An electronics line has a placement machine, the host, that takes packaged chips from JEDEC matrix trays. Changing trays by hand stops the line, and a job may call for trays in any order. The line needs a tray stacker feeder: a cabinet bolted to the host that stores loaded trays, presents the one asked for, and takes it back. The operator loads it from the side away from the host.

Trays are 315 x 135.9 mm, 322.6 over the end tabs, 7.62 or 12.19 thick, and weigh up to 0.5 kg loaded. A tray turned round must not seat. The chips are sensitive to static.

The host bolts through six 12 mm holes, 312 apart, in rows 284, 457 and 630 above the feeder's underside. Except round the bolts it leaves 30 mm free in front of the feeder. Trays enter midway between the bolt columns, through an opening 400 wide, from 490 to 530 above the underside. The host supplies 115 or 230 V, air at 6 bar and a guard contact. Nothing may be driven while the feeder's door or the host's guard is open. The room is at 15 to 35 °C.

The maker builds machinery in small runs. It has no casting or moulding tools, and its deburring tumbler is too small for long parts.

| Target | Limit |
|---|---|
| Yearly volume | 50 |
| Width x height | 540 x 1050 mm |
| Depth behind the host's face | 450 mm |
| Mass without trays | 95 kg |
| Trays held | at least 10 |
| Taking one tray back and presenting any other | 8 s |
| Presented tray, clear of the feeder's front | at least 10 mm |
| Tray seat to earth | under 1e9 ohm |

---

**Any tray, one opening**

The host's opening is fixed in height and trays are called in any order, so a plain stack of trays won't do. Each tray needs its own carrier, a pallet, that can be drawn from the middle of the stack.

I could keep the stack still and fetch pallets with a lift in front of it. That puts two pallets one behind the other. A pallet must carry its tray outside while its rear end is still guided inside, which takes about 330 mm. Two need 660, against a depth of 450. So the whole magazine moves up and down past a fixed slot, and only the chosen pallet moves forward.

The room under the slot sets the number of levels. The magazine hangs above the slot when it is up, and must sink until its top level faces the slot. At 22.25 mm pitch, 14 levels need 289 mm of working travel. At the bottom stop, 305 down, the carriage's lower edge is at z 122. The electrics box below it reaches 112 with its screw heads. A fifteenth level would take the carriage to about 100, into the box. I supply 13 pallets, in levels 2 to 14.

**How far the tray must come out**

The parked pallet starts 23 mm behind the front face, and its tray bay ends 158.5 further back. To stand 10 clear of the face, the tray must travel 191.5. A 200 mm air cylinder does it. The pallet meets a steel stop at 199, just before the piston ends, so the stop sets the position.

Two trays on a pallet would need about 328 of stroke. My cylinder is 126 longer than its stroke, so that one would be 454 long, more than the whole cabinet may be. One tray per pallet it is.

A cylinder with a rod needs over two strokes of length, some 480 with its ends. A rodless one of 326 fits the 374 inside. At 3 bar a 16 bore gives 0.3 x 201 = 60 N, about 45 after seal friction. I estimate 25 to 40 N to draw a loaded pallet back at a friction of 0.4, depending on how much of it the sill at the slot carries; this is still to be tested. A second motor axis would also work, but air is on hand, and a valve that vents both ends when unpowered leaves the pallet free to be pushed by hand.

The cylinder carries a small roller on a pin. As the magazine moves, the roller runs along a vertical way in the slotted wall and through the notch in each pallet's runner. Whichever pallet stops at the slot is already coupled. At home the roller's top is at z 509, under level 1's ledge at 511.25, so every numbered level can be loaded.

**Lifting from one side**

Door, slot and window take three sides, so rails, screw and cylinder all go on one 12 mm column plate in a drive bay. The magazine is cantilevered from it. Magazine with its saddles and nut, pallets and loaded trays weigh about 30 kg, or 294 N. Taken at the magazine's middle, 242 mm from the screw that carries it, on blocks 406 apart, that is 294 x 242 / 406 = 175 N, or 88 N a block. That is light work for size 15 guides, so a second pair of rails on the window side earns nothing.

The drive is a 16 x 5 ball screw and a NEMA 23 stepper. At 0.6 N m and 90% it lifts 2π x 0.6 x 0.9 / 0.005 = 680 N. A sliding screw at 35% would give 264 N, less than the load. At the same torque a lead of 10 would leave 340 N, only a sixth more than the load. A ball screw runs back under load, so the motor has a spring-applied brake. The screw hangs from two angular-contact bearings, and the lower bearing floats.

**Plates, sheet and plastic for fifty a year**

The frame is 10 and 12 mm plates of 6061 aluminium, milled and screwed edge to face. Steel would be stiffer, but at the same 12 mm the column plate alone would add 20 kg and take the feeder from 82 to 102, over the limit. Milling lets me ream dowel holes where position matters: the front rail lies against a row of pins, and two more pins place the magazine on its saddles.

The side cover and pallet pans are 5052 sheet, laser cut and bent. The electrics boxes are sheet steel. Long sheet parts have their edges brushed, since they don't fit the tumbler. Window and door are laser-cut smoked acrylic, with 1 to 1.5 mm of play round their M4 screws and sleeve nuts. Over 865 mm between the window's end screws and 15 K, from a workshop at 20 °C to a room at 35, acrylic grows about 0.6 mm more than aluminium, and the holes allow it. The door is the tighter case: over 889 mm between its end sleeves it grows about 0.8 more than its steel hinge, within their 1 mm of play.

**A path for static**

Trays lie on bare aluminium pans. The pans sit on runners of carbon-filled conductive acetal, which slide in grooved aluminium walls. Anodising would insulate those walls, so they are nickel plated. When a pallet is out, its stud presses on the zinc-plated stop as a second path; the front plate is anodised, so this one relies on the stop's screws.

Two bars, a fence and a holder, are screwed through the pan into the runners, and the tray is set down between them. A 2.8 mm key in one corner of the fence fills the tray's cut corner, so a tray turned round stops 2 mm short of the fence. A holder that slid could still be closed behind it. All trays are 135.9 wide, so the holder is fixed: the bay is 136.5 mm deep, and a turned tray, which needs 135.9 + 2 = 137.9, can't lie flat in it. A rib on the slotted wall guides the runner beside the roller, and blocks a pallet put in back to front.

**Keeping the rest in, and people out**

Strips behind the front plate stand 1 mm ahead of the stored pallets and end above and below the slot. At the rear a swinging gate carries a buffer for each level, and a pad on the door pushes the gate home. A beam across the slot shows that it is clear before the lift moves.

Door switch, stop button and the host's guard contact are in series with a safety relay, which feeds the motor driver, brake and valve. The relay picks up only on the start button.

I buy the guides, ball screw, bearings, brake motor, cylinder, valve and other air parts, hinge, catch, interlock, sensors, supply, driver, relay and connectors.

**Order of assembly**

Rails, screw, motor and cylinder go on the column plate at the bench, and the column goes on the base. Then come the electrics, front and hinge posts, front plate and top. The frame is laid on its column, and the magazine, built aside, is lowered from the window side, its dowels into the saddles, and screwed down with a long key. The rear post, pallets, gate bar, window, cover and door follow.

**Check against the brief**

- Volume, 50 a year: met; no part of our own needs a casting or moulding tool.
- Width and height: met, 486 x 942 over screw heads.
- Depth: met, 403 to the door's pull. The parked air hose stands about 23 in front, inside the host's 30; whether the plugs and their cables bend within it too is to be tested.
- Mass: met as calculated, 82 kg; to be weighed.
- Trays held: met, 13.
- Tray turned round: met; it needs 137.9 mm in a bay of 136.5.
- Exchange: to be tested. Level 2 to 14 is 267 mm at 75 mm/s, 3.6 s; two pallet strokes take 2 s and the valve 0.2. That is 5.8 s before ramps and sensor checks.
- Tray clear of the front: met, 17.5 at least.
- Host's opening: met. The pallet is 370.4 wide and runs from z 498 to 518.7 with a thick tray.
- Host's bolts and supplies: met; six 12 mm holes, 312 apart, in rows 284, 457 and 630; a power supply for 115 and 230 V; a regulator from 6 bar to 3.
- Earth path: to be tested on every pan. It doesn't drain the plain acrylic panes: their field at the trays must be measured before release, and a dissipative coating added if it is too high for the chips.
- Door and guard: the circuit cuts all drives; to be tested on every unit.
- Room temperature: met for the panes, as worked above; the electrics are to be tested at 35 °C.

Weak spots that remain:

- An offered pallet tips within its play. With 0.35 of play in the groove over the 97 mm still guided, the tray's front edge, 208 beyond the groove, can hang 0.35 x 208 / 97 = 0.75 low. The buyer has yet to say whether the host can pick at that height.
- The stop is 331 mm to the side of the roller, so the cylinder's full 60 N can turn the pallet against its rib with 60 x 331 / 97 = 205 N at each end of the 97 mm still guided. It always turns the same way, which takes up the play.
- If the door is folded right back and forced, I estimate that its clamp strip yields at about 63 N. A firm push is 60, so there is no margin. This stays open: the 3 mm strip must become thicker, or a stay must stop the door before it reaches the cover.
- Without its host's guard contact the feeder can't be started, even for a bench test.

design.py (build123d, millimetres) builds the pieces and their assembly, and ends with product, the parts list, where each made piece names the folder of its shop programs. Its other words: bodies: what moves as one, the first standing still; joins: how the copies of a body hold; joints: a tree, each at 0 in the pose drawn; after: joints that move first; holds_by: the pair that keeps a setting, or hand, or load; stops: copies that meet at the end of a range; couples: gears, screws, belts and cables; followers: pushed along until they touch; cables: drawn only; order: each copy with the way it comes from, and how far; show: about six seconds of the product at work; comes_out: pulls right out; pushed: stays until it is moved on; bends: pressed aside as the other moves; yearly: how many are made in a year; spec: the ratings, loads, sizes and flows of such a product; drives: what moves each axis; tools: tool points with their payload; unit: two parts of one bought reducer or screw; harnesses: wires and cables with their ends, holds and runs, cut to length. Part 1 of 6:

FILE: design.py
"""JEDEC tray stacker feeder: a ball screw lifts a magazine of pallets past a slot, and an air extractor offers one pallet to the host."""
import math
from functools import cache
from itertools import accumulate, pairwise

from build123d import *


X, Y, Z, ORIGIN = Vector(1, 0, 0), Vector(0, 1, 0), Vector(0, 0, 1), Vector(0, 0, 0)
SIDES = (-1, 1)

# Cabinet: host side at y = 0, door at +y, drive bay at -x, window at +x
WIDTH, DEPTH, HEIGHT = 484, 384, 940
PLATE, THICK_PLATE = 10, 12
SHEET, BEND_R, BRUSHED_EDGE = 1.5, 1.5, 0.3
WINDOW_T = 5
FRAME_X0, FRAME_X1 = SHEET + BEND_R, WIDTH - WINDOW_T
FRAME_H = HEIGHT - SHEET
CEILING = FRAME_H - PLATE
CLEAR_H = CEILING - PLATE
COLUMN_MID, COLUMN_FACE = FRAME_X0 + THICK_PLATE / 2, FRAME_X0 + THICK_PLATE
MID_X, MID_Y = 282, 208  # middle of the magazine
SLOT_X, SLOT_Z, SLOT_H = 91, 496, 32
CUTOUT_X, CUTOUT_W, CUTOUT_H = 87, 321, 97
CUTOUT_R, MILLED_R = 3.5, 6
HOST_HOLE_D, HOST_SPAN, HOST_ROWS = 12, 312, (284, 457, 630)
FRONT_POST_D, REAR_POST_D = 25, 16
POST_X, POST_SCREW_X = FRAME_X1 - PLATE, FRAME_X1 - 5.5
POST_END_YS = (28, 373)
POST_SCREW_ZS = (19, 169, 322, 477, 547, 734, 921)
SPARE_HOLE = (3.3, 6)  # diameter, depth
EDGE_SCREW_XS = (42, 242, 442)
WINDOW_SCREW_ZS, WINDOW_HOLE_D = (40, 215, 380, 565, 720, 905), 5.5
COVER_FRONT_LAP, COVER_REAR_LAP = 15, 52.5
COVER_SCREW_ZS = (82, 468, 854)
COVER_TOP_SCREW_X, COVER_TOP_SCREW_SPAN = 464, 328
COLUMN_END_PITCH, COLUMN_EDGE_PITCH = 83, 172
HINGE_POST_X, HINGE_POST_W = 39, 30
STRIP_W, STRIP_L, STRIP_HOLE = 48, 310, 100
SHOE_W, SHOE_T, SHOE_H, SHOE_DROP, LEAD_IN = 22, 10, 20, 0.2, 2  # thinner than the strips, so that every stored pallet passes clear
PALLET_STOP_X, PALLET_STOP_H = 430, 26
STRIP_END_HOLE, SHOE_HOLE, SHOE_HOLES = 30, 7, 11
OUTER_TIES = (((310, 0, 156), 35), ((445, 0, 90), 0))  # place, turn
TIE_MOUNT, SMALL_MOUNT, MOUNT_R, TIE_SLOT = (25, 6), (19, 4.5), 4, 5  # mounts: width, height

# Door
SEAL_T, SEAL_GAP, SEAL_H = 3, 2, 7  # soft open-cell PU foam: squeezed by a third it gives 4 kPa, 2.3 N m against the catch's 14
PANE_T, PANE_SETBACK, PANE_Z, PANE_H, PANE_R = 6, 3, 4, 932, 3
PANE_IN = DEPTH + SEAL_GAP
PANE_OUT = PANE_IN + PANE_T
BUTTON_OPENING = (62, 27)
HINGE_X, KNUCKLE_D, KNUCKLES, HINGE_PIN_D = 72, 10, 31, 5
HINGE_Y, HINGE_Z, HINGE_L = PANE_OUT + KNUCKLE_D / 2, 12, 914
LEAF_W, LEAF_T, LEAF_HOLE, LEAF_PITCH = 20, 2.5, 11, 127
CLAMP_STRIP_T, PACKER_W = 3, 16
SLEEVE_D, SLEEVE_L, SLEEVE_HEAD, SLEEVE_SLOT, SLEEVE_HOLE_D = 5, 8, 9, (1, 0.8), 6  # countersunk sleeve nuts take the hinge screws
STILE_W, STILE_T, STILE_LIP, STILE_PULL, STILE_HOLE, STILE_PITCH = 40, 11, 3, 10, 23, 200
STILE_EDGE_R = 0.5
COVER_CORNER = Vector(HINGE_X - FRAME_X0, HINGE_Y - DEPTH + BEND_R)  # from the hinge; the door folds back until it lies on this corner
DOOR_SWING = 180 + math.degrees(math.atan2(COVER_CORNER.Y, COVER_CORNER.X) + math.asin((KNUCKLE_D / 2 - BEND_R - SHEET) / COVER_CORNER.length))
DOOR_OPEN = 160  # as it stands for loading
STRIKE_W, STRIKE_H, STRIKE_T, STRIKE_R, STRIKE_HOLES = 40, 22, 4, 2, 16
PAD_X, PAD_Z, PAD_W, PAD_H, PAD_RAMP, PAD_GAP, PAD_HOLE, PAD_HOLES = 269, 505, 24, 40, 8, 2.5, 16, 24  # it faces the gate's bar at every height, clear of its screw heads

# Controls under the top plate
CATCH_X, CATCH_W, CATCH_D, CATCH_H = 431.5, 51, 30, 27
CATCH_POLE, CATCH_POLE_PITCH, CATCH_POCKET, CATCH_POCKET_SPAN = (29, 1.5, 4.5), 14, (5, 6, 4.5), 41
CATCH_HOLE, CATCH_HOLES = 8, 35
INTERLOCK_X, INTERLOCK_W, INTERLOCK_D, INTERLOCK_H = 323, 70, 30, 25
INTERLOCK_HOLE, INTERLOCK_HOLES, INTERLOCK_HOOD, INTERLOCK_PIN, INTERLOCK_PIN_AT = 5, 62, (11, 8), (6, 9), (24, 9)
KEY_X, KEY_Z, KEY_MOUTH = 380, 917.5, (12, 22, 12)
KEY_FOOT, KEY_BLADE, KEY_EYE, KEY_EYE_Y, KEY_HOLES = (30, STRIKE_T, 12), (8, 25, 3), (4, 5, 3), -17, 20
PANEL_X, PANEL_Y, PANEL_W, PANEL_H = 151.5, 379, 73, 50
BUTTON_Z, BUTTON_PITCH, BUTTON_D, BUTTON_BEZEL = 898, 27.5, 16, 7
BUTTON_FACE, BUTTON_CAP, CAP_SUNK, CAP_PLAY = (24, 18), (20, 14, 5), 2, 0.2
BUTTON_L, BUTTON_THREAD, BUTTON_TRAVEL, LUG, LUG_L, LUG_PITCH = 26, 12, 2.5, (0.5, 2.8), 7, 6
PLUNGER_D, PLUNGER_L, COLLAR_D, COLLAR_T, STEM_PLAY = 5, 12, 7.5, 2, 0.1  # stems of the buttons' caps and the regulator's knob
AIR_PANEL_X, AIR_PANEL_Y, AIR_PANEL_W = 252.5, 359, 77
PANEL_CORNER = 6
PANEL_FLANGE, FLANGE_HOLE, PANEL_HOLES = 19, 12, 60
GAUGE_X, GAUGE_Z, GAUGE_D, GAUGE_H, GAUGE_STEM_D = 231, 905, 42, 23, 9.7  # stem R1/8
GLASS_D, GLASS_T, GLASS_Z, DIAL_D, DIAL_T, DIAL_Z = 38, 2, 20, 36, 1, 17
TICKS, TICK, TICK_R, DIAL_ZERO, DIAL_SWEEP = 11, (3.5, 0.6, 0.6), 14.5, 45, 270
NEEDLE_TAIL, NEEDLE_TIP, NEEDLE_HUB, NEEDLE_T, ARBOR_D = (-5, 0.8), (13, 0.25), 3.6, 1, 1.2
GAUGE_STEM_L, FITTING_HEX, PUSH_IN_D = 10, (14, 13), 11
REGULATOR_X, REGULATOR_Z, REGULATOR_NECK, REGULATOR_THREAD = 274, 901, 10, 8
KNOB_D, KNOB_H, KNOB_RISE = 9, 8, 9

# Magazine
LEVELS, PITCH, LEDGE_Z = 14, 22.25, 489
WALL_T, LEDGE_W, LEDGE_T = 3, 8, 2.5
WALL_W = WALL_T + LEDGE_W
WALL_GAP, WALL_L, WALL_TOP = 372, 308, 830
WALL_OUT = WALL_GAP / 2 + WALL_T
RELIEF_L, RELIEF_H, RELIEF_R = 25, 3, 4  # in the grooved wall's upper corner; its height counts from the rim down
WALL_SCREW_Y, WALL_SCREW_PITCH = 170, 100
GROOVE_H = PITCH - LEDGE_T
RIB_W, RIB_H = 2.5, 2  # on the tips of the slotted wall's ledges
WALL_PACKER_W = 20
FLOOR_Z, FLOOR_CORNER = 466, 70
FLOOR_TOP = FLOOR_Z + THICK_PLATE
CARRIAGE_X, CARRIAGE_L, CARRIAGE_Z, CARRIAGE_TOP = 73, 316, 427, 878
CARRIAGE_FACE = CARRIAGE_X + THICK_PLATE
CARRIAGE_Y0, CARRIAGE_Y1 = MID_Y - CARRIAGE_L / 2, MID_Y + CARRIAGE_L / 2
CARRIAGE_WINDOW, CARRIAGE_SILL = 266, 484  # the sill clears the extractor with the upper bumper squeezed
CHEEK_T, CHEEK_X, CHEEK_TOP, BEAM_TOP = 8, 72, 873, 480
BEAM_NOSE, BEAM_STEP, BEAM_CUT = 457, 425, 25
UPRIGHT_SCREW_Z, UPRIGHT_SCREW_PITCH, BEAM_SCREW_X, BEAM_SCREW_PITCH = 494, 53.5, 103, 58
GUSSET_T, GUSSET_ROOT, GUSSET_TIP = 10, 55, 10
GUSSET_SPAN, GUSSET_HOLES = 84, (12, 38)
GUSSET_YS = [MID_Y + s * GUSSET_SPAN / 2 for s in SIDES]
KNEE_SCREW_X, KNEE_PITCH = 141, 75
KNEE_T, KNEE_L, KNEE_ROOT, KNEE_TIP, KNEE_HOLE = 10, 66, 34, 16, 8
FLAG_X, FLAG_W, FLAG_T, FLAG_Z, FLAG_L, FLAG_HOLES = 124, 10, 3, 846, 66, (6, 25)

# Gate
ARM, ARM_BORE, PIVOT_D, PIVOT_L, PIVOT_WASHER = 6, 3.02, 3, 16, 0.5
PIVOT_BORE, GRUB_D, GRUB_L = 3.06, 2, 2  # a set screw holds each pin in its arm, and the pin turns in its block
PIVOT_BLOCK_W, PIVOT_BLOCK_D, PIVOT_BLOCK_H, PIVOT_NOSE = 8, 30, 48, 5
PIVOT_BLOCK_HOLE, PIVOT_BLOCK_HOLES = 18, 27
ARM_NECK, ARM_HEEL, ARM_WEB, ARM_FLARE, ARM_TIP = 22, 26, 18, 13, 38
ARM_EYE, ARM_FLAT, ARM_WAIST, ARM_TOE = 7, 0.8, (9, 1.8), 12  # the set screw's drill starts on the flat; the waist clears the cheek's corner
GATE_X, GATE_Y = CARRIAGE_FACE + PIVOT_BLOCK_W / 2, CARRIAGE_Y1
ARM_ZS = (486, 825)
PIVOT_BLOCK_ZS = [z - s * (ARM / 2 + PIVOT_WASHER + PIVOT_BLOCK_H / 2) for s, z in zip(SIDES, ARM_ZS)]
BAR_X, BAR_W, BAR_T, BAR_HOLE, BAR_END, BUFFER_RISE = 267, 40, 3, 13, 5, 12
BUFFER_L, BUFFER_THREAD, BUFFER_PLAY = 18, 3, 1  # the play lets the passing roller centre each pallet
GATE_TO_HINGE = Vector(HINGE_X - GATE_X, HINGE_Y - GATE_Y)  # the open gate's arms stop on the knuckles of the door's hinge, at any height of the lift
GATE_SWING = math.degrees(math.atan2(GATE_TO_HINGE.Y, GATE_TO_HINGE.X) - math.asin((ARM + KNUCKLE_D / 2) / GATE_TO_HINGE.length))
GATE_STOP_X, GATE_STOP_W, GATE_STOP_D, GATE_STOP_H, GATE_STOP_HOLE, GATE_STOP_HOLES = 262, 24, 20, 15, 14, 12
MAGNET_D, MAGNET_L, GLUE_GAP = 8, 4, 0.05

# Pallets, and the JEDEC matrix tray (IEC 60286-5) that each takes
TRAY_L, TRAY_OVER_TABS, TRAY_W, TRAY_H, TRAY_STACK = 315, 322.6, 135.9, 7.62, 6.35
TRAY_RIM, TRAY_RECESS, TRAY_TAB, TRAY_CORNER = (311.15, 132.08), (311.66, 132.59, 2), (92.1, 2.5), 3
TRAY_POCKET, TRAY_GRID = (32, 32, 4), (37.5, 41, 8, 3)
BAY_PLAY, BAY_KEY = 0.6, 2.8  # the key fills the tray's pin-1 corner
PALLET_LEVELS = range(2, LEVELS + 1)
LOADED_LEVELS = (2, 6, 10)
PAN_W, PAN_L, LIP_H, LIP_R = 350, 330, 12.5, 5
PALLET_Y = CARRIAGE_Y1 + ARM - BUFFER_L - BUFFER_PLAY - PAN_L
RUNNER_PLAY, RUNNER_H, RUNNER_FOOT_W, RUNNER_FOOT_H, RUNNER_SETBACK = 0.3, 19.4, 21, 7, 3
RUNNER_OUT = WALL_GAP / 2 - RUNNER_PLAY
RUNNER_L, RUNNER_UPSTAND = PAN_L - 2 * RUNNER_SETBACK, RUNNER_OUT - PAN_W / 2 - 0.2
RUNNER_FLOAT, NOSE_L, NOSE_TAPER = 1, 8, 3  # the plain runner is narrower, and only carries
RUNNER_SCREW_X, RUNNER_SCREW_YS = 169.5, (13, PAN_L / 2, PAN_L - 13)
NOTCH_PLAY, NOTCH_DEPTH, NOTCH_FLARE, NOTCH_FLARE_H = 0.2, 8, 3, 5
TRACK_X, TRACK_W, TRACK_DEPTH = LEDGE_W - RIB_W / 2 - RUNNER_PLAY, RIB_W + 0.15, RIB_H + 0.3  # the rib's track under the notched runner
TRACK_MOUTH, TRACK_MOUTH_L, TRACK_EASE, TRACK_EASE_L = 2, 24, 0.8, 16  # it widens at the nose and at the notch
FENCE_L, FENCE_T, FENCE_W, FENCE_Y, EAR_L, EAR_R = PAN_W - 1, 2.5, 18, 22, 10, 2
HOLDER_Y = FENCE_Y + TRAY_W + BAY_PLAY + FENCE_W / 2  # fixed, so that a turned tray finds no room behind the key
PALLET_STUD_L = 6

# Lift drive
LIFT_DOWN, LIFT_UP = 305, 3
PASS_Z = SLOT_Z + 2  # underside of the runners of the pallet at the slot
RAIL_W, RAIL_L, RAIL_Z, RAIL_PITCH, RAIL_END = 15, 820, 90, 60, 20
RAIL_SPAN, RACE_X, RACE_W = 206, 8, 4
RAIL_YS = [MID_Y + s * RAIL_SPAN / 2 for s in SIDES]
DOWEL_D, DOWEL_L, DOWEL_HOLE, DATUM_RISE = 6, 14, 8, 3  # the front rail lies against a row of datum pins
DATUM_END, DATUM_PITCH, BLOCK_DOWEL_SPAN, FOOT_DOWEL_YS = 80, 220, 26, (72, 322)
PRESS, SLIP = 0.02, 0.02
DOWEL_TIGHT, DOWEL_SLIP, DOWEL_SLOT_L = DOWEL_D - PRESS, DOWEL_D + SLIP, 8
GUIDE_H, GUIDE_W, GUIDE_L, GUIDE_HOLES = 28, 34, 61.4, 26
GUIDE_GAP, GUIDE_BODY_L, GUIDE_THREAD, GUIDE_PLAY, GUIDE_NIPPLE, GUIDE_NIPPLE_X = 4.3, 39.4, 6, 0.1, (5, 5), 22
GUIDE_ZS = (448, 854)
SADDLE_W, SADDLE_LIP, SADDLE_T = 40, 3, CARRIAGE_X - COLUMN_FACE - GUIDE_H
SCREW_X, SCREW_D, SCREW_LEAD = 40, 16, 5
SCREW_REACH = SCREW_X - COLUMN_FACE
THREAD_Z0, THREAD_Z1 = 98, 542
SCREW_CLIP, ROLLER_CLIP, CLIP_PLAY = (8, 1, 16, 7), (3.2, 0.6, 7, 2.7), 0.05  # DIN 6799: groove, thickness, outside, mouth
SCREW_TAIL, COUPLING_GAP, JOURNAL_FIT = 3, 3, 0.005  # k5 under an inner ring
FIXED_BEARING, FLOATING_BEARING, ROLLER = (12, 17.1, 28, 8), (10, 15.1, 26, 8), (4, 5.6, 9, 4)  # bore, inner ring, outside, width
FIXED_TOP = THREAD_Z1 + 2 * FIXED_BEARING[3]
FIXED_BLOCK_W, FIXED_BLOCK_H, FIXED_BLOCK_NOSE, FIXED_HOLES = 60, 28, 22, (Y * 46, Z * 14)
FLOATING_BLOCK_W, FLOATING_BLOCK_H, FLOATING_BLOCK_NOSE, FLOATING_HOLES = 46, 20, 20, 34
BEARING_CAP_W, BEARING_CAP_T, BEARING_CAP_R, BEARING_CAP_HOLES = 40, 4, 4, 30
BEARING_NIP = 0.4  # the outer rings stand proud of the block, so that the cap clamps them
SHOULDER_D, SEAT_CHAMFER = 24, 0.5  # shoulder and cap bear on the outer rings only
SPACER_BORE, SPACER_L = FIXED_BEARING[0] + 0.1, 6
LOCK_NUT_D, LOCK_NUT_FLATS, LOCK_NUT_H, LOCK_SCREW = 22, 19, 8, (3, 3)
FLOATING_Z = THREAD_Z0 - FLOATING_BEARING[3]
NUT_D, NUT_L, NUT_FLANGE_D, NUT_FLATS, NUT_FLANGE_T, NUT_CIRCLE = 28, 42, 48, 40, 10, 38  # DIN 69051 flange nut
NUT_HOLE_ANGLES, NUT_NIPPLE = (-45, 0, 45), (6.5, 9)
BRACKET_Z, BRACKET_H, BRACKET_L, BRACKET_HOLE_Z, BRACKET_HOLES = 430, 34, 92, 443, (Y * 72, Z * 14)
COUPLING_Z, COUPLING_L, COUPLING_GRIP, DRIVE_END_D = 576, 30, 12, 10
HUB_D, HUB_L, BELLOWS_D, HUB_SLIT, HUB_SCREW_AT = 25, 11, 21, (1, 9), (3, 8.5)
MOTOR_Z, MOTOR_W, MOTOR_HOLES, MOTOR_PILOT, MOTOR_FLANGE = 615, 56.4, 47.14, 38.1, 5  # NEMA 23
MOTOR_SEAT = MOTOR_PILOT + 0.05
MOTOR_PLATE_W, MOTOR_PLATE_HOLES, MOTOR_PAD_L, MOTOR_PAD_W = 90, 79, 58, 57
MOTOR_WINDOW, MOTOR_WINDOW_RISE = (64, 190), 50
SERVICE_WINDOW, SERVICE_WINDOWS = (36, 56), ((48, 58), (66, 462), (350, 462))  # at the filter's drain and the needles of both restrictors
MOTOR_L, BRAKE_L, MOTOR_SHAFT_D, MOTOR_SHAFT_L = 76, 40, 8, 21
MOTOR_R, MOTOR_NOTCH, PILOT_H, BRAKE_D = 4, 10, 1.6, 52
STOP_Y, STOP_W, STOP_H, STOP_NOSE, STOP_HOLES = MID_Y + 38, 26, 16, 8, 13
BUMPER_D, BUMPER_H, BUMPER_R, BUMPER_THREAD, BUMPER_STUD = 15, 10, 2, 4, 10
STOP_ZS = (BRACKET_Z - LIFT_DOWN - BUMPER_H, BRACKET_Z + BRACKET_H + LIFT_UP + BUMPER_H)
VANE_Y, VANE_Z, VANE_H, VANE_FOOT, VANE_TIP, VANE_HOLES = 148, 446, 20, 18, 12, 10
OVERTRAVEL = 1.5  # from a limit sensor to its bumper
LIMIT_ZS = (VANE_Z - VANE_H / 2 - LIFT_DOWN + OVERTRAVEL, VANE_Z + VANE_H / 2 + LIFT_UP - OVERTRAVEL)
FORK_HOLES, FORK_BASE, FORK_T, FORK_LEAD, HOME_BRACKET_W = 19, 4, 7, 5, 32
FORK_W, FORK_BODY, FORK_GAP, SENSOR_HOLE, FLAG_REACH, FLAG_DIP = 26, (20, 13), (10, 5), 3.2, 16.5, 2
HOME_X, HOME_Y, HOME_Z = FLAG_X - FLAG_REACH, GUSSET_YS[1] + GUSSET_T / 2 + FLAG_T / 2, FLAG_Z + FLAG_L - FLAG_DIP

# Extractor
STROKE, ROLLER_RISE = 200, 6.5  # with the lift at home the roller lies below level 1, and all levels can be loaded
OFFER = STROKE - 1  # the pallet meets its stop before the piston ends, and is pressed on it
EXTRACTOR_Y, EXTRACTOR_Z = MID_Y + STROKE / 2, PASS_Z + ROLLER_RISE
CYLINDER_X, CYLINDER_W, CYLINDER_H, CYLINDER_L, CYLINDER_BORE, END_CAP = 49, 22, 26, 326, 16, 15
CYLINDER_ENDS = [MID_Y + s * (CYLINDER_L - END_CAP) / 2 for s in SIDES]
TABLE_X, CARRIER_L, CARRIER_H, CARRIER_HOLES, CYLINDER_FOOT_H, CYLINDER_HOLES = 79, 40, 18, 26, 25, 14
PIN_D, PIN_SLOT, ROLLER_WAY, ROLLER_RUNOUT = 5, 8, 14, 2
ROLLER_WAY_L = LIFT_DOWN + LIFT_UP + 2 * ROLLER_RUNOUT  # its ends clear the pin with either bumper squeezed
ROLLER_WAY_AT = Vector(0, STROKE / 2, EXTRACTOR_Z + (LIFT_DOWN - LIFT_UP) / 2 - FLOOR_TOP)  # its middle, in the slotted wall
ROLLER_X = MID_X - WALL_GAP / 2 + 1
NOTCH_Y, NOTCH_W = EXTRACTOR_Y - PALLET_Y - PAN_L / 2, ROLLER[2] + NOTCH_PLAY
NOTCH_FLANKS = [[(NOTCH_Y + s * (NOTCH_W / 2 + flare), z) for flare, z in (
    (NOTCH_FLARE, 0), (0, NOTCH_FLARE_H), (0, RUNNER_H - NOTCH_FLARE_H), (NOTCH_FLARE, RUNNER_H))[::s]] for s in SIDES]
TRACK_FLANKS = [[(TRACK_X + s * (TRACK_W / 2 + flare), y) for flare, y in (
    (TRACK_MOUTH, -RUNNER_L / 2), (0, TRACK_MOUTH_L - RUNNER_L / 2), (0, NOTCH_Y - TRACK_EASE_L), (TRACK_EASE, NOTCH_Y), (0, NOTCH_Y + TRACK_EASE_L), (0, RUNNER_L / 2))[::s]] for s in SIDES]
PIN_SHANK_D, PIN_SHANK_L = PIN_D - 0.04, ROLLER_X - TABLE_X  # set in its block with retaining compound
PIN_SEAT_D, PIN_TAIL, PIN_CHAMFER = ROLLER[0] + JOURNAL_FIT, 1, 0.3
EYE_X, EYE_RISE, EYE_T, EYE_HOLES, EYE_SPACER, REFLECTOR = 84, 12, 11, 25.4, 3, (0.4, 12, 20)
EYE_SPACER_W, EYE_SPACER_H, EYE_SPACER_SHIFT = 21, 35, 5.5
EYE_BODY, EYE_SHIFT, LENS, LENS_PITCH, EYE_GLAND = (20, EYE_T, 31), 6, (7, 0.5), 8, (6, 3)
EYE_LEAD = Vector(-19, EYE_T / 2, -10)
REED_L, REED_W, REED_T, REED_HOLE, REED_THREAD, REED_SET = 28, 8, 4.5, 9, 4.3, 4
REED_BEYOND = 2.5  # the magnet reaches 4; each switch is set in its slot to close only in the last 1.5 of the stroke
CUSHION_D, CUSHION_L, CYLINDER_PORT = 6, 12, 5  # ports M5
BARREL_L, BARREL_FACE = CYLINDER_L - 2 * END_CAP, CYLINDER_BORE / 2 + 1.2
WAY_ROOT, WAY_LIP_T, WAY_NECK, WAY_W, WAY_PLAY = 4.5, 2.2, 16, 19.5, 0.05  # the T-shaped way on which the slider runs
SLIDER_L, SLIDER_H, SLIDER_T, SLIDER_BACK, TABLE_THREAD = 60, 24, 7.5, 5, 7.2
SEAL_LAND, SEAL_PLAY, PISTON_D, PISTON_MAGNET, PISTON_MAGNET_DROP = 6, 0.04, 15.4, (4, 2), 5.4  # magnet: diameter, length
BARREL_SLOT, YOKE = 3, (14, 18, 2.8)
BAND_W, BAND_T, BAND_DIP, BAND_RAMP, BAND_GRIP = 5, 0.2, 3, 18, 10
TUBE_D, SUPPLY_TUBE_D, AIRWAY = 4, 6, 3
VALVE_T, VALVE_W, VALVE_H, SOLENOID_L, VALVE_HOLES = 18, 28, 66, 36, ((-10, 55), (10, 55))
SPOOL_D, SPOOL_L, SPOOL_STROKE, ARMATURE_L, GALLERY_D, GALLERY_W, ELBOW_X, ELBOW_L = 7, 60, 4, 12, 15, 3.5, 25, 14
SOLENOID, SILENCER_D, ELBOW_D, ELBOW_W = (16, 22), 8, 9, 9.5
GALLERIES = {"front exhaust": 10, "front": 20, "supply": 30, "rear": 40, "rear exhaust": 50}  # along the spool
VALVE_PORTS = {name: (Vector(ELBOW_X, side * VALVE_W / 4, GALLERIES[name]), way) for name, side, way in (("front", -1, -Z), ("supply", -1, Z), ("rear", 1, -Z))}  # elbow, way out
REGULATOR_PORTS = {"in": (6, 5), "out": (-6, 5), "gauge": (0, -6)}
REGULATOR_BODY, REGULATOR_R, PORT_BOSS, INLET_BEND = (26, 26, 44), 4, (10, 10), 15
REGULATOR_ROOMS = {"inlet": (6, 8, 13), "seat": (AIRWAY, 4, 21), "diaphragm": (20, 6, 25)}  # diameter, length, depth behind the ports
REGULATOR_L, FITTING_L = 55, 26
RESTRICTOR_L, RESTRICTOR_RISE, RESTRICTOR_HEX, RESTRICTOR_BANJO, RESTRICTOR_NEEDLE, RESTRICTOR_STUD, RESTRICTOR_BORE = 18, 9.5, (8, 4), (10, 11), (5, 24), 4, 2
FILTER_HEAD, FILTER_TAB, FILTER_HOLE, FILTER_HOLES, FILTER_PORT, FILTER_AXIS = Vector(30, 32, 26), 3, 20, 22, 25, 18
BOWL, BOWL_ROOM, DRAIN, ELEMENT, FILTER_INLET = (24, 55), (21, 38), (8, 64), (10, 16), 8  # each: diameter, length
DUCT_W, DUCT_L, DUCT_LID_L, DUCT_YS, DUCT_Z, DUCT_END = 25, 740, 335, (28, 275), 145, 20
DUCT_SLOT, DUCT_SLOT_ROOT, DUCT_SLOT_Z, DUCT_SLOT_PITCH = 12, 6, 50, 40
DUCT_SCREW_SLOT_L = 8
DUCT_GROOVE, DUCT_BARB, DUCT_BARB_X, DUCT_LID_T, DUCT_LID_SKIRT = (1.2, 1), (1, 0.8), 3, 1, 4
LOOP_X = 448  # the magazine's cable hangs beside the power supply
LOOM_Y = 131  # between the front guide blocks and the limit sensors

# Electrics
CONTROL_X, CONTROL_W, CONTROL_Y, CONTROL_L, CONTROL_H = 83, 152, 29, 220, 100
SUPPLY_X, SUPPLY_W, SUPPLY_Y, SUPPLY_L, SUPPLY_H = 238, 168, 7, 230, 84
BOX_FLANGE, BOX_INSET = 17, SHEET + BEND_R
CHASSIS_HOLES, LID_HOLES, SUPPLY_HOLES, SUPPLY_COVER_HOLES = (X * 126, Y * 140), (X * 118, Y * 200), (X * 105, Y * 186), (X * 148, Y * 170)
VENT_D, VENT_PITCH, VENT_ROW, VENT_COLUMNS, VENT_ROWS, VENT_Z = 3, 5.5, 4.8, 28, 16, 39
SUPPLY_APRON = 2  # the perforated face laps over the base plate's edge
SUPPLY_SLIDE = 3.5  # lifted over that edge, the cover slides back clear of the front plate and comes out by the door
SUPPLY_SLOT, SUPPLY_SLOT_GRID, FEED_NOTCH, SUPPLY_SKIRT_GAP = (48, 4), (60, 12, 2, 15), (44, 11), 0.5
LID_SLOT, LID_SLOT_GRID, LID_SLOT_Y, LID_SKIRT_GAP = (44, 4), (56, 12, 2, 8), 140, 1
AIR_WAY_OUT, LOOM_WAY_OUT, MAINS_WAY_OUT, WAY_OUT_R = (50, 40, 86), (120, 156, 64), (59, 24, 60), 8  # in the lid's skirts: place, width, height
SOCKETS = ((25, 102, 52), (25, 128, 52), (15, 154, 58.5), (9, 180, 60))  # pins, x, z
DSUB_SCREWS = {25: 47.04, 15: 33.32, 9: 25.0}  # IEC 60807-3
DSUB_W, DSUB_FLANGE, DSUB_PITCH, DSUB_ROWS, DSUB_BACK, DSUB_HOLE = 12.5, 1, 2.77, 2.84, 11, 3.1
DSUB_EAR, DSUB_NOSE, DSUB_CUP_D, PLUG_BACK, PLUG_CUPS, PLUG_PLAY, PLUG_WALL = 3, 6, 1.6, 5, 8, 0.05, 0.5
DSUB_SHELL_W, DSUB_SHELL_L, DSUB_SHELL_SHORT, DSUB_FLANK, DSUB_CONTACT, DSUB_PIN = 8, 15, 7.5, 80, (1.1, 4), (1, 5)
JACK_HEX, JACK_THREAD, JACK_STUD, JACK_SOCKET = (4.75, 5), 3, 6, (2.8, 4)  # the socket takes a plug's 4-40 screw
PANEL_PLAY = 0.5  # round a socket in its cut-out
INLET_X, INLET_Z, INLET_W, INLET_H, INLET_SCREWS, INLET_FLANGE = 211, 62, 22, 40, 50, 2.5  # IEC 60320 C14
INLET_PINS, INLET_BACK, INLET_TAB = {"L": (2, -13), "N": (2, 1), "PE": (-2, -6)}, 24, 8
INLET_FACE, INLET_MOUTH, INLET_CORNER, INLET_DEPTH, INLET_BLADE, SPADE = (26, 58, 6), (16.5, 24.5), 4, 17, (4, 2, 13), (4.8, 0.8)
ROCKER, ROCKER_RISE = (18, 10, 2), 14  # with the fuse drawer
BOOT_BACK, BOOT_L, BOOT_WALL, BOOT_STRETCH, BOOT_MOUTH = 7, 40, 1.5, 1.6, (10, 20, 3)  # it is stretched over the inlet's body
LOOM_GROMMET, MAINS_GROMMET, GROMMET_LIP = 28, 16, 2.5  # holes in the sheet
GROMMET_X, GROMMET_Z, GROMMET_PITCH, GROMMET_WALL, GROMMET_R = 140, 66, 36, 3, 1.5
STUD_D, RING_T, TOOTHED_T = 4, 0.8, 0.5  # an earth stud, its ring terminals and toothed washers
BULKHEAD_D, BULKHEAD_HEX, BULKHEAD_FRONT, BULKHEAD_BACK = 12, (14, 5), 8, 18
BOARD_T, BOARD_HOLE, STANDOFF_L, CLINCH_HOLE = 1.6, 3.2, 10, 4.2
CONTROLLER_W, CONTROLLER_L, CONTROLLER_Y, BOARD_MARGIN = 130, 140, 158, 5
CODE_BOARD_W, CODE_BOARD_L, CODE_BOARD_Y, CODE_SPACER, CODE_BOARD_HOLES = 81, 44, 318, 5, ((6, 6), (75, 6), (75, 33))
CODE_SOCKET_X, CODE_SOCKET_L, CODE_SOCKET_THREAD = 28, 14, 7
CODE_SWITCH, CODE_SWITCH_XY, CODE_KEY, CODE_KEYS, CODE_KEY_PITCH, CODE_KEY_Z = (11.7, 10, 11), (61.5, 36), (1.4, 2, 4), 4, 2.54, 7
SOCKET_SETBACK = 9.12  # from a board socket's flange to its pegs
DRIVER_W, DRIVER_L, DRIVER_H, DRIVER_CASE_L, DRIVER_FOOT, DRIVER_HOLES = 76, 118, 34, 100, 4, 110
DRIVER_GROOVE, DRIVER_GROOVE_GRID, HEADER_T, HEADER_H, HEADER_Z = (56, 4, 4), (0, 9, 1, 10), 4, 12, 16
DRIVER_HEADERS = {"signals": (-34, 18), "motor": (8, 22), "power": (29, 12)}  # place along its side, width

# Open-frame power supply
PSU_W, PSU_L, PSU_H, PSU_T = 124, 200, 72, 2
TRANSFORMER_Y, TRANSFORMER_CORE, TRANSFORMER_COIL, COIL_RISE = -50, (86, 46, 72), (56, 76, 46), 14
PSU_BOARD_Y, PSU_BOARD, RESERVOIR, RESERVOIRS_AT = 42, (96, 84, 12), (30, 58), ((-24, 25, 0), (14, 25, 0))
PSU_OUTLET, PSU_INLET, PSU_PITCH, PSU_MOUTH, PSU_SCREW, PSU_SCREW_BACK, PSU_SCREW_RISE = (20, 14, 15), (12, 24, 16), 7.5, (3.5, 8), (4, 4), 5, 8

# Terminal rail to EN 60715 and what it carries
DIN_W, DIN_H, DIN_L, DIN_BACK, DIN_T, DIN_HOLES, DIN_FREE_END = 35, 7.5, 123, 27, 1, 109, 15
RAIL_UNITS = {"End clamp": (8, 44, 34, 1), "Safety relay": (22.5, 82, 99, 4), "Inrush limiter": (12, 48, 46, 1),
              "Terminal": (6, 48, 46, 1), "Breaker": (18, 82, 76, 1)}  # width, length, height, poles
RAIL_ROW = ["End clamp-1", "Safety relay-1", "Inrush limiter-1", *[f"Terminal-{k + 1}" for k in range(4)], "Breaker-1", "End clamp-2"]
RELAY_TERMINALS = {"A1": (-1, 0), "S34": (-1, 1), "24": (-1, 2), "14": (-1, 3), "A2": (1, 0), "23": (1, 2), "13": (1, 3)}  # side, pole
UNIT_FOOT, UNIT_SHOULDER, WIRE_ENTRY = 4, 0.7, (4, 10)  # the shoulder as a part of the height
BRIDGE_BAR, BRIDGE_PIN, BRIDGE_DEPTH = (11, 4, 3), 2, 12

# Headers of the controller board, no two alike on one edge: place on the board, and the net on each pin
HEADERS = {
    "J1": ((-14, 60), "LOOP START +24V_SAFE +24V GND"),  # terminal rail
    "J2": ((-42, -61), "D0 D1 D2 D3 D4 D5 D6 D7 STROBE INIT ACK BUSY EMPTY SELECT ERROR GND"),  # parallel port
    "J3": ((-19, -61), "LEVEL1 LEVEL2 LEVEL4 LEVEL8 HOST_COM READY FAULT HOST_FEED"),  # level port
    "J4": ((2, -61), "HOST_FEED OFFERED MOVING CALL CLEAR HOST_COM HOST_COM GUARD LOOP"),  # handshake port
    "J5": ((21, -61), "GND RTS CTS RXD TXD"),  # RS-232 port
    "J6": ((-58, -51), "+24V_F SLOT GND +24V_F PALLET GND"),
    "J7": ((-58, -23.25), "+24V_F LOWER GND +24V_F UPPER GND +24V_F DRAWN +24V_F PARKED +24V_COIL ADVANCE RETURN"),  # column
    "J8": ((-58, 22), "+24V_F HOME GND +24V_F START +24V_F DOOR DOOR GUARD"),  # top
    "J9": ((-58, 50), "+24V_COIL BRAKE"),
    "J10": ((20, 60), "STEP DIR +5V DISABLE"),  # stepper driver
    "J11": ((42, 60), "+5V CODE1 CODE2 CODE4 CODE8 FITTED GND"),  # magazine
}
PINS = {ref: nets.split() for ref, (_, nets) in HEADERS.items()}
SOCKET_PINS = {"J2": (*range(2, 10), 1, 16, *range(10, 14), 15, 18), "J3": (1, 2, 3, 4, 7, 11, 12, 13), "J4": (1, 2, 3, 6, 7, 8, 15, 11, 12), "J5": (5, 8, 7, 3, 2)}  # D-sub pin of each

# Where the pieces' own origins lie
FRONT_AT = Vector(FRAME_X0, 0, 0)
BASE_AT = Vector(FRAME_X0, PLATE, 0)
TOP_AT = BASE_AT + Z * CEILING
COLUMN_AT = BASE_AT + Z * PLATE
FRONT_POST_AT = Vector(POST_X, PLATE, PLATE)
REAR_POST_AT = Vector(POST_X, DEPTH - REAR_POST_D, PLATE)
HINGE_POST_AT = Vector(HINGE_POST_X, DEPTH - THICK_PLATE, PLATE)
WINDOW_AT = Vector(FRAME_X1, 0, 0.5)
STRIPS_AT = [Vector(MID_X, PLATE, z - STRIP_HOLE) for z in HOST_ROWS[::2]]
SHOES_AT = [Vector(MID_X + s * (RUNNER_OUT - RUNNER_FOOT_W / 2), PLATE, PASS_Z - SHOE_DROP - SHOE_H) for s in SIDES]
PALLET_STOP_AT = Vector(PALLET_STOP_X, PLATE, SHOES_AT[0].Z)
HINGE_AT = Vector(HINGE_X, HINGE_Y, HINGE_Z)
PACKER_AT = Vector(HINGE_X - LEAF_HOLE, DEPTH, HINGE_Z + HINGE_L / 2)
PANE_AT = Vector(HINGE_X + PANE_SETBACK, PANE_IN, PANE_Z)
CLAMP_STRIP_AT = Vector(PANE_AT.X, PANE_IN - CLAMP_STRIP_T, HINGE_Z)
STILE_AT = Vector(WIDTH, PANE_OUT, PANE_Z)
SEAL_AT = Vector(HINGE_X, DEPTH, CEILING)
STRIKE_AT = Vector(CATCH_X, PANE_IN - STRIKE_T, CEILING - CATCH_H / 2)
KEY_AT = Vector(KEY_X, PANE_IN, KEY_Z)
PAD_AT = Vector(PAD_X, PANE_IN, PAD_Z)
INTERLOCK_AT = Vector(INTERLOCK_X, PANEL_Y - INTERLOCK_D, CEILING - INTERLOCK_H)
PANEL_AT = Vector(PANEL_X, PANEL_Y, CEILING)
BUTTONS_AT = [Vector(PANEL_X + s * BUTTON_PITCH / 2, PANEL_Y, BUTTON_Z) for s in SIDES]
AIR_PANEL_AT = Vector(AIR_PANEL_X, AIR_PANEL_Y, CEILING)
GAUGE_AT = Vector(GAUGE_X, AIR_PANEL_Y, GAUGE_Z)
REGULATOR_AT = Vector(REGULATOR_X, AIR_PANEL_Y, REGULATOR_Z)
HOME_AT = Vector(HOME_X, HOME_Y, HOME_Z)
CARRIAGE_AT = Vector(CARRIAGE_X, MID_Y, CARRIAGE_Z)
FLOOR_AT = Vector(CARRIAGE_FACE, CARRIAGE_Y0, FLOOR_Z)
CHEEKS_AT = [Vector(CHEEK_X, y, CARRIAGE_Z) for y in (CARRIAGE_Y0 - CHEEK_T, CARRIAGE_Y1)]
WALLS_AT = [Vector(MID_X + s * WALL_OUT, MID_Y, FLOOR_TOP) for s in SIDES]
WALL_PACKER_AT = Vector(CARRIAGE_FACE, MID_Y - WALL_L / 2, FLOOR_TOP)
GUSSETS_AT = [Vector(CARRIAGE_FACE, y, WALL_TOP) for y in GUSSET_YS]
KNEES_AT = [Vector(CARRIAGE_FACE, MID_Y + k * KNEE_PITCH, FLOOR_Z) for k in (-1, 0, 1)]
FLAG_AT = Vector(FLAG_X, HOME_Y - FLAG_T / 2, FLAG_Z)
VANE_AT = Vector(CARRIAGE_X, VANE_Y + SHEET / 2, VANE_Z)
PIVOT_BLOCKS_AT = [Vector(GATE_X, GATE_Y, z) for z in PIVOT_BLOCK_ZS]
ARMS_AT = [Vector(GATE_X, GATE_Y, z) for z in ARM_ZS]
BAR_AT = Vector(BAR_X, GATE_Y + ARM, sum(ARM_ZS) / 2)
BUFFERS_AT = [Vector(BAR_X - BAR_HOLE, BAR_AT.Y, LEDGE_Z + BUFFER_RISE + k * PITCH) for k in range(LEVELS + 1)]
GATE_STOP_AT = Vector(GATE_STOP_X, GATE_Y - ARM_TOE, FLOOR_TOP)
MAGNET_AT = Vector(GATE_STOP_X, GATE_STOP_AT.Y, ARM_ZS[0])
PALLETS_AT = {k: Vector(MID_X, PALLET_Y, LEDGE_Z + k * PITCH + RUNNER_FOOT_H) for k in PALLET_LEVELS}
HOLDERS_AT = [at + Vector(0, HOLDER_Y, SHEET) for at in PALLETS_AT.values()]
PALLET_STUD_AT = Vector(PALLET_STOP_X - MID_X, PLATE + SHOE_T + OFFER + CLINCH_HOLE / 2 - PALLET_Y, SHEET)  # in its pan
TRAYS_AT = [PALLETS_AT[k] + Vector(0, FENCE_Y + (TRAY_W + BAY_PLAY) / 2, SHEET) for k in LOADED_LEVELS]
RAILS_AT = [Vector(COLUMN_FACE, y, RAIL_Z) for y in RAIL_YS]
GUIDES_AT = [Vector(COLUMN_FACE, y, z) for z in GUIDE_ZS for y in RAIL_YS]
SADDLES_AT = [at + X * GUIDE_H for at in GUIDES_AT]
SADDLE_DOWELS_AT = [at + X * SADDLE_T for at in SADDLES_AT[::2]]  # they square the magazine to the front rail
SCREW_AT = Vector(SCREW_X, MID_Y, 0)
BRACKET_AT = SCREW_AT + Z * BRACKET_Z
FIXED_AT = SCREW_AT + Z * FIXED_TOP
DATUMS_AT = [RAILS_AT[0] + Vector(0, -(RAIL_W + DOWEL_D) / 2, z) for z in range(DATUM_END, RAIL_L, DATUM_PITCH)]
BLOCK_DOWELS_AT = [Vector(COLUMN_FACE, MID_Y + s * BLOCK_DOWEL_SPAN / 2, FIXED_TOP - FIXED_BLOCK_H / 2) for s in SIDES]
FOOT_DOWELS_AT = [Vector(COLUMN_MID, y, PLATE) for y in FOOT_DOWEL_YS]
FLOATING_AT = SCREW_AT + Z * (FLOATING_Z + FLOATING_BEARING[3] / 2)
MOTOR_AT = SCREW_AT + Z * MOTOR_Z
STOPS_AT = [Vector(SCREW_X, STOP_Y, z + s * STOP_H / 2) for s, z in zip(SIDES, STOP_ZS)]
LIMITS_AT = [Vector(COLUMN_FACE, VANE_Y, z) for z in LIMIT_ZS]
CYLINDER_AT = Vector(CYLINDER_X + CYLINDER_W / 2, MID_Y, EXTRACTOR_Z)
SLIDER_AT = CYLINDER_AT + Y * STROKE / 2
FEET_AT = [Vector(COLUMN_FACE, y, EXTRACTOR_Z) for y in CYLINDER_ENDS]
PORTS_AT = [Vector(CYLINDER_AT.X, y - s * END_CAP, EXTRACTOR_Z - CYLINDER_H / 2) for s, y in zip(SIDES, CYLINDER_ENDS)]
REEDS_AT = [CYLINDER_AT + Vector(0, s * (STROKE / 2 + REED_BEYOND), -CYLINDER_H / 2) for s in SIDES]
EXTRACTOR_AT = Vector(TABLE_X, EXTRACTOR_Y, EXTRACTOR_Z)
EYE_AT = Vector(EYE_X, PLATE, PASS_Z + EYE_RISE)
EYES_AT = [EYE_AT, EYE_AT + Y * (EYE_T + EYE_SPACER)]
REFLECTOR_AT = Vector(POST_X - REFLECTOR[0] / 2, PLATE, EYE_AT.Z)
VALVE_AT = Vector(COLUMN_FACE, 144, 586)
SPOOL_AT = VALVE_AT + X * VALVE_T / 2
HOSE_END = Vector(292, -7, SLOT_Z + 4)  # parked at the sill; in use it plugs into the host
FILTER_AT = Vector(32, PLATE, 90)
DUCTS_AT = [Vector(COLUMN_FACE, y, DUCT_Z) for y in DUCT_YS]
CHASSIS_AT = Vector(CONTROL_X + BOX_INSET, CONTROL_Y, PLATE)
LID_AT = Vector(CONTROL_X, CONTROL_Y, PLATE)
SOCKETS_AT = [(pins, Vector(x, CONTROL_Y, z)) for pins, x, z in SOCKETS]
JACKS_AT = [at + Z * s * DSUB_SCREWS[pins] / 2 for pins, at in SOCKETS_AT for s in SIDES]
INLET_AT = Vector(INLET_X, CONTROL_Y, INLET_Z)
BULKHEAD_AT = Vector(96, CONTROL_Y, 88)
EARTH_AT = Vector(203, 50, PLATE)
BOND_AT = Vector(105, CONTROL_Y + CONTROL_L - SHEET, 45)
FRAME_EARTH_AT = Vector(105, 294, PLATE)
EARTH_STACKS = ((EARTH_AT + Z * SHEET, Z, 3), (BOND_AT + Y * SHEET, Y, 2), (FRAME_EARTH_AT, Z, 2))  # face, way, nuts
GROMMETS_AT = [Vector(GROMMET_X + k * GROMMET_PITCH, CONTROL_Y + CONTROL_L - SHEET, GROMMET_Z) for k in range(3)]
MAINS_GROMMET_AT = Vector(SUPPLY_X, CONTROL_Y + MAINS_WAY_OUT[0], 56)
MAINS_IN_AT = Vector(268, MAINS_GROMMET_AT.Y, MAINS_GROMMET_AT.Z)
SUPPLY_OUT_AT = Vector(296, 210, 21)
CONTROLLER_AT = Vector(CONTROL_X + CONTROL_W / 2, CONTROLLER_Y, PLATE + STANDOFF_L)
SUPPLY_TRAY_AT = Vector(SUPPLY_X, SUPPLY_Y + BOX_INSET + SUPPLY_SLIDE, PLATE)
SUPPLY_COVER_AT = Vector(SUPPLY_X, SUPPLY_Y, PLATE)
SUPPLY_AT = SUPPLY_COVER_AT + Vector(SUPPLY_W / 2, SUPPLY_L / 2, SHEET)
DRIVER_AT = Vector(342, 321, PLATE)
DIN_AT = Vector(93.5, 328, PLATE)
RAIL_SIZES = {name: RAIL_UNITS[name.rpartition("-")[0]] for name in RAIL_ROW}
RAIL_ROW_AT = dict(zip(RAIL_ROW, accumulate((X * size[0] for size in RAIL_SIZES.values()), initial=DIN_AT + X * DIN_FREE_END)))
CODE_BOARD_AT = Vector(BEAM_NOSE - CODE_BOARD_W, CODE_BOARD_Y, FLOOR_TOP + CODE_SPACER)
CODE_SOCKET_AT = CODE_BOARD_AT + Vector(CODE_SOCKET_X, CODE_BOARD_L, BOARD_T + DSUB_W / 2)
CODE_SWITCH_AT = CODE_BOARD_AT + Vector(*CODE_SWITCH_XY, BOARD_T)

# Tie mounts inside: place, way they face, what they stick to
TIES = {
    **{name: (Vector(x, y, CEILING), -Z, "Top plate-1") for name, x, y in (
        ("top front", 50, 85), ("top middle", 118, 155), ("regulator in", 245, 205), ("regulator out", 212, 226), ("top valve", 110, 215),
        ("interlock", 295, 312), ("buttons", 195, 300), ("top rear", 72, 286))},
    **{name: (Vector(COLUMN_FACE, y, z), X, "Column plate-1") for name, y, z in (
        ("column top", VALVE_AT.Y + 40, 880), ("column", VALVE_AT.Y, 740), ("screw", MID_Y + 7, 514), ("filter", 66, 100), ("rear foot", 265, 88), ("motor foot", 283, 110),
        *[(f"loom {k}", LOOM_Y, z) for k, z in enumerate((92, 170, 248, 326, 404, 474))])},
    "cylinder": (CYLINDER_AT - Vector(0, 12, CYLINDER_H / 2), -Z, "Cylinder barrel-1"),
    **{name: (Vector(x, y, PLATE), Z, "Base plate-1") for name, x, y in (
        ("base left", 90, 272), ("base middle", 190, 272), ("feed", SUPPLY_OUT_AT.X, 249), ("base rear", 360, 249), ("base right", 400, 305), ("loop foot", LOOP_X, 320))},
    **{name: (Vector(LOOP_X, y, FLOOR_Z), -Z, "Magazine floor-1") for name, y in (("nose", 330), ("loop head", 275))},
}

# Standard screws and their holes. On the lift drive, magazine, gate and extractor they are set with medium thread-locking compound.
CAP, BUTTON, FLAT = "Cap screw", "Button screw", "Countersunk screw"

STANDARDS = {CAP: "ISO4762", BUTTON: "ISO7380", FLAT: "ISO10642"}
THREAD_PITCH = {2: 0.4, 3: 0.5, 4: 0.7, 5: 0.8, 6: 1}
CLEARANCE = {3: 3.4, 4: 4.5, 5: 5.5, 6: 6.6}
CAP_HEAD = {3: 5.5, 4: 7, 5: 8.5}
COUNTERBORE = {3: 6.5, 4: 8, 5: 10}
KEY_SIZE = {CAP: {3: 2.5, 4: 3, 5: 4}, BUTTON: {3: 2, 4: 2.5}, FLAT: {3: 2, 4: 2.5, 6: 4}}
NUTS = {3: (5.5, 2.4), 4: (7, 3.2), 5: (8, 4.7)}  # ISO 4032: across flats, height

LOW = (Align.MIN, Align.MIN, Align.MIN)
MIDDLE = (Align.CENTER, Align.CENTER, Align.CENTER)
ON_X = (Align.MIN, Align.CENTER, Align.CENTER)
ON_Y = (Align.CENTER, Align.MIN, Align.CENTER)
ON_Z = (Align.CENTER, Align.CENTER, Align.MIN)
BEHIND_Y = (Align.CENTER, Align.MAX, Align.CENTER)
UNDER_Z = (Align.CENTER, Align.CENTER, Align.MAX)
CUT = Mode.SUBTRACT


def facing(at, way):
    """The place at a point whose z axis points along way; its x axis stays level."""
    return Plane(origin=at, x_dir=Y if abs(way.X) else X, z_dir=way).location


def copies(name, count, first=1):
    return [f"{name}-{k}" for k in range(first, first + count)]


class Screws:
    """A set of like screws. They enter at spots, heads toward out, pass grip of clearance hole, and sit sunk deep in counterbores."""

    kinds = {}

    def __init__(self, kind, d, length, out, spots, grip, sunk=0, bright=False):
        self.kind, self.d, self.length, self.out, self.grip, self.sunk, self.bright = kind, d, length, out, grip, sunk, bright
        self.spots = [Vector(spot) for spot in spots]
        self.name = f"{kind} M{d}x{length}" + " zinc" * bright
        self.engaged = length + sunk - grip
        alike = Screws.kinds.setdefault(self.name, [])
        self.copies = copies(self.name, len(self.spots), 1 + sum(len(s.spots) for s in alike))
        alike.append(self)

    def places(self, depth, origin=ORIGIN):
        return [facing(spot - self.out * depth - origin, self.out) for spot in self.spots]


def square(middle, u, v):
    return [middle + u * a / 2 + v * b / 2 for a in SIDES for b in SIDES]


def pair(middle, span):
    return [middle + span * s / 2 for s in SIDES]


def spaced(middle, step, count):
    return [middle + step * (k - (count - 1) / 2) for k in range(count)]


# Frame and skin
UPRIGHT_ENDS = [*spaced(Vector(COLUMN_MID, (PLATE + DEPTH) / 2), Y * COLUMN_END_PITCH, 5), Vector(POST_X + PLATE / 2, POST_END_YS[0]),
                Vector(HINGE_POST_X + HINGE_POST_W / 2, DEPTH - THICK_PLATE / 2), Vector(POST_X + PLATE / 2, POST_END_YS[1])]
BASE_SCREWS = Screws(FLAT, 4, 20, -Z, UPRIGHT_ENDS, PLATE)
TOP_SCREWS = Screws(FLAT, 4, 20, Z, [end + Z * FRAME_H for end in UPRIGHT_ENDS], PLATE)
POST_SCREWS = Screws(CAP, 4, 12, -Y, [(POST_SCREW_X, 0, z) for z in POST_SCREW_ZS], PLATE, 4.4)
EDGE_SCREWS = Screws(CAP, 4, 12, -Y, [(x, 0, PLATE / 2) for x in EDGE_SCREW_XS[::2]] + [(x, 0, CEILING + PLATE / 2) for x in EDGE_SCREW_XS], PLATE, 4.4)
COLUMN_SCREWS = Screws(FLAT, 4, 20, -Y, spaced(Vector(COLUMN_MID, 0, HEIGHT / 2), Z * COLUMN_EDGE_PITCH, 6), PLATE)
COVER_FRONT_SCREWS = Screws(BUTTON, 4, 8, -Y, [(COLUMN_MID, -SHEET, z) for z in COVER_SCREW_ZS], SHEET, bright=True)
COVER_REAR_SCREWS = Screws(BUTTON, 4, 8, Y, [(HINGE_POST_X + 6, DEPTH + SHEET, z) for z in COVER_SCREW_ZS], SHEET, bright=True)
COVER_TOP_SCREWS = Screws(BUTTON, 4, 8, Z, pair(Vector(COVER_TOP_SCREW_X, DEPTH / 2, HEIGHT), Y * COVER_TOP_SCREW_SPAN), SHEET)
WINDOW_SCREWS = Screws(BUTTON, 4, 12, X, [(WIDTH, y, z) for y in (PLATE + FRONT_POST_D / 2, DEPTH - REAR_POST_D / 2) for z in WINDOW_SCREW_ZS], WINDOW_T)
STRIP_SCREWS = Screws(FLAT, 6, 20, -Y, [(MID_X, 0, z) for z in HOST_ROWS[::2]], PLATE)
STRIP_END_SCREWS = Screws(CAP, 3, 12, Y, [at + Vector(0, THICK_PLATE, STRIP_L - STRIP_END_HOLE) for at in STRIPS_AT], THICK_PLATE, 5)
SHOE_SCREWS = Screws(CAP, 3, 12, Y, [p for at in (*SHOES_AT, PALLET_STOP_AT) for p in pair(at + Vector(0, SHOE_T, SHOE_HOLE), X * SHOE_HOLES)], SHOE_T, 3.2)

# Door and controls
LEAF_SCREWS = Screws(FLAT, 4, 20, Y, spaced(Vector(PACKER_AT.X, PANE_OUT + LEAF_T, PACKER_AT.Z), Z * LEAF_PITCH, 7), LEAF_T + PANE_OUT - DEPTH)
PANE_SCREWS = Screws(BUTTON, 4, 10, -Y, spaced(Vector(HINGE_X + LEAF_HOLE, CLAMP_STRIP_AT.Y, PACKER_AT.Z), Z * LEAF_PITCH, 8), CLAMP_STRIP_T + PANE_T, bright=True)
SLEEVES_AT = [spot + Y * (PANE_SCREWS.grip + LEAF_T) for spot in PANE_SCREWS.spots]
STILE_SCREWS = Screws(BUTTON, 4, 12, -Y, spaced(Vector(WIDTH - STILE_HOLE, PANE_IN, HEIGHT / 2), Z * STILE_PITCH, 5), PANE_T)
STRIKE_SCREWS = Screws(BUTTON, 3, 10, Y, pair(STRIKE_AT + Y * (STRIKE_T + PANE_T), X * STRIKE_HOLES), PANE_T)
KEY_SCREWS = Screws(BUTTON, 3, 10, Y, pair(KEY_AT + Y * PANE_T, X * KEY_HOLES), PANE_T)
PAD_SCREWS = Screws(BUTTON, 3, 12, Y, pair(PAD_AT + Vector(PAD_HOLE, PANE_T), Z * PAD_HOLES), PANE_T)
CATCH_SCREWS = Screws(CAP, 3, 30, -Z, pair(STRIKE_AT - Vector(0, CATCH_D - CATCH_HOLE, CATCH_H / 2), X * CATCH_HOLES), CATCH_H, 2)
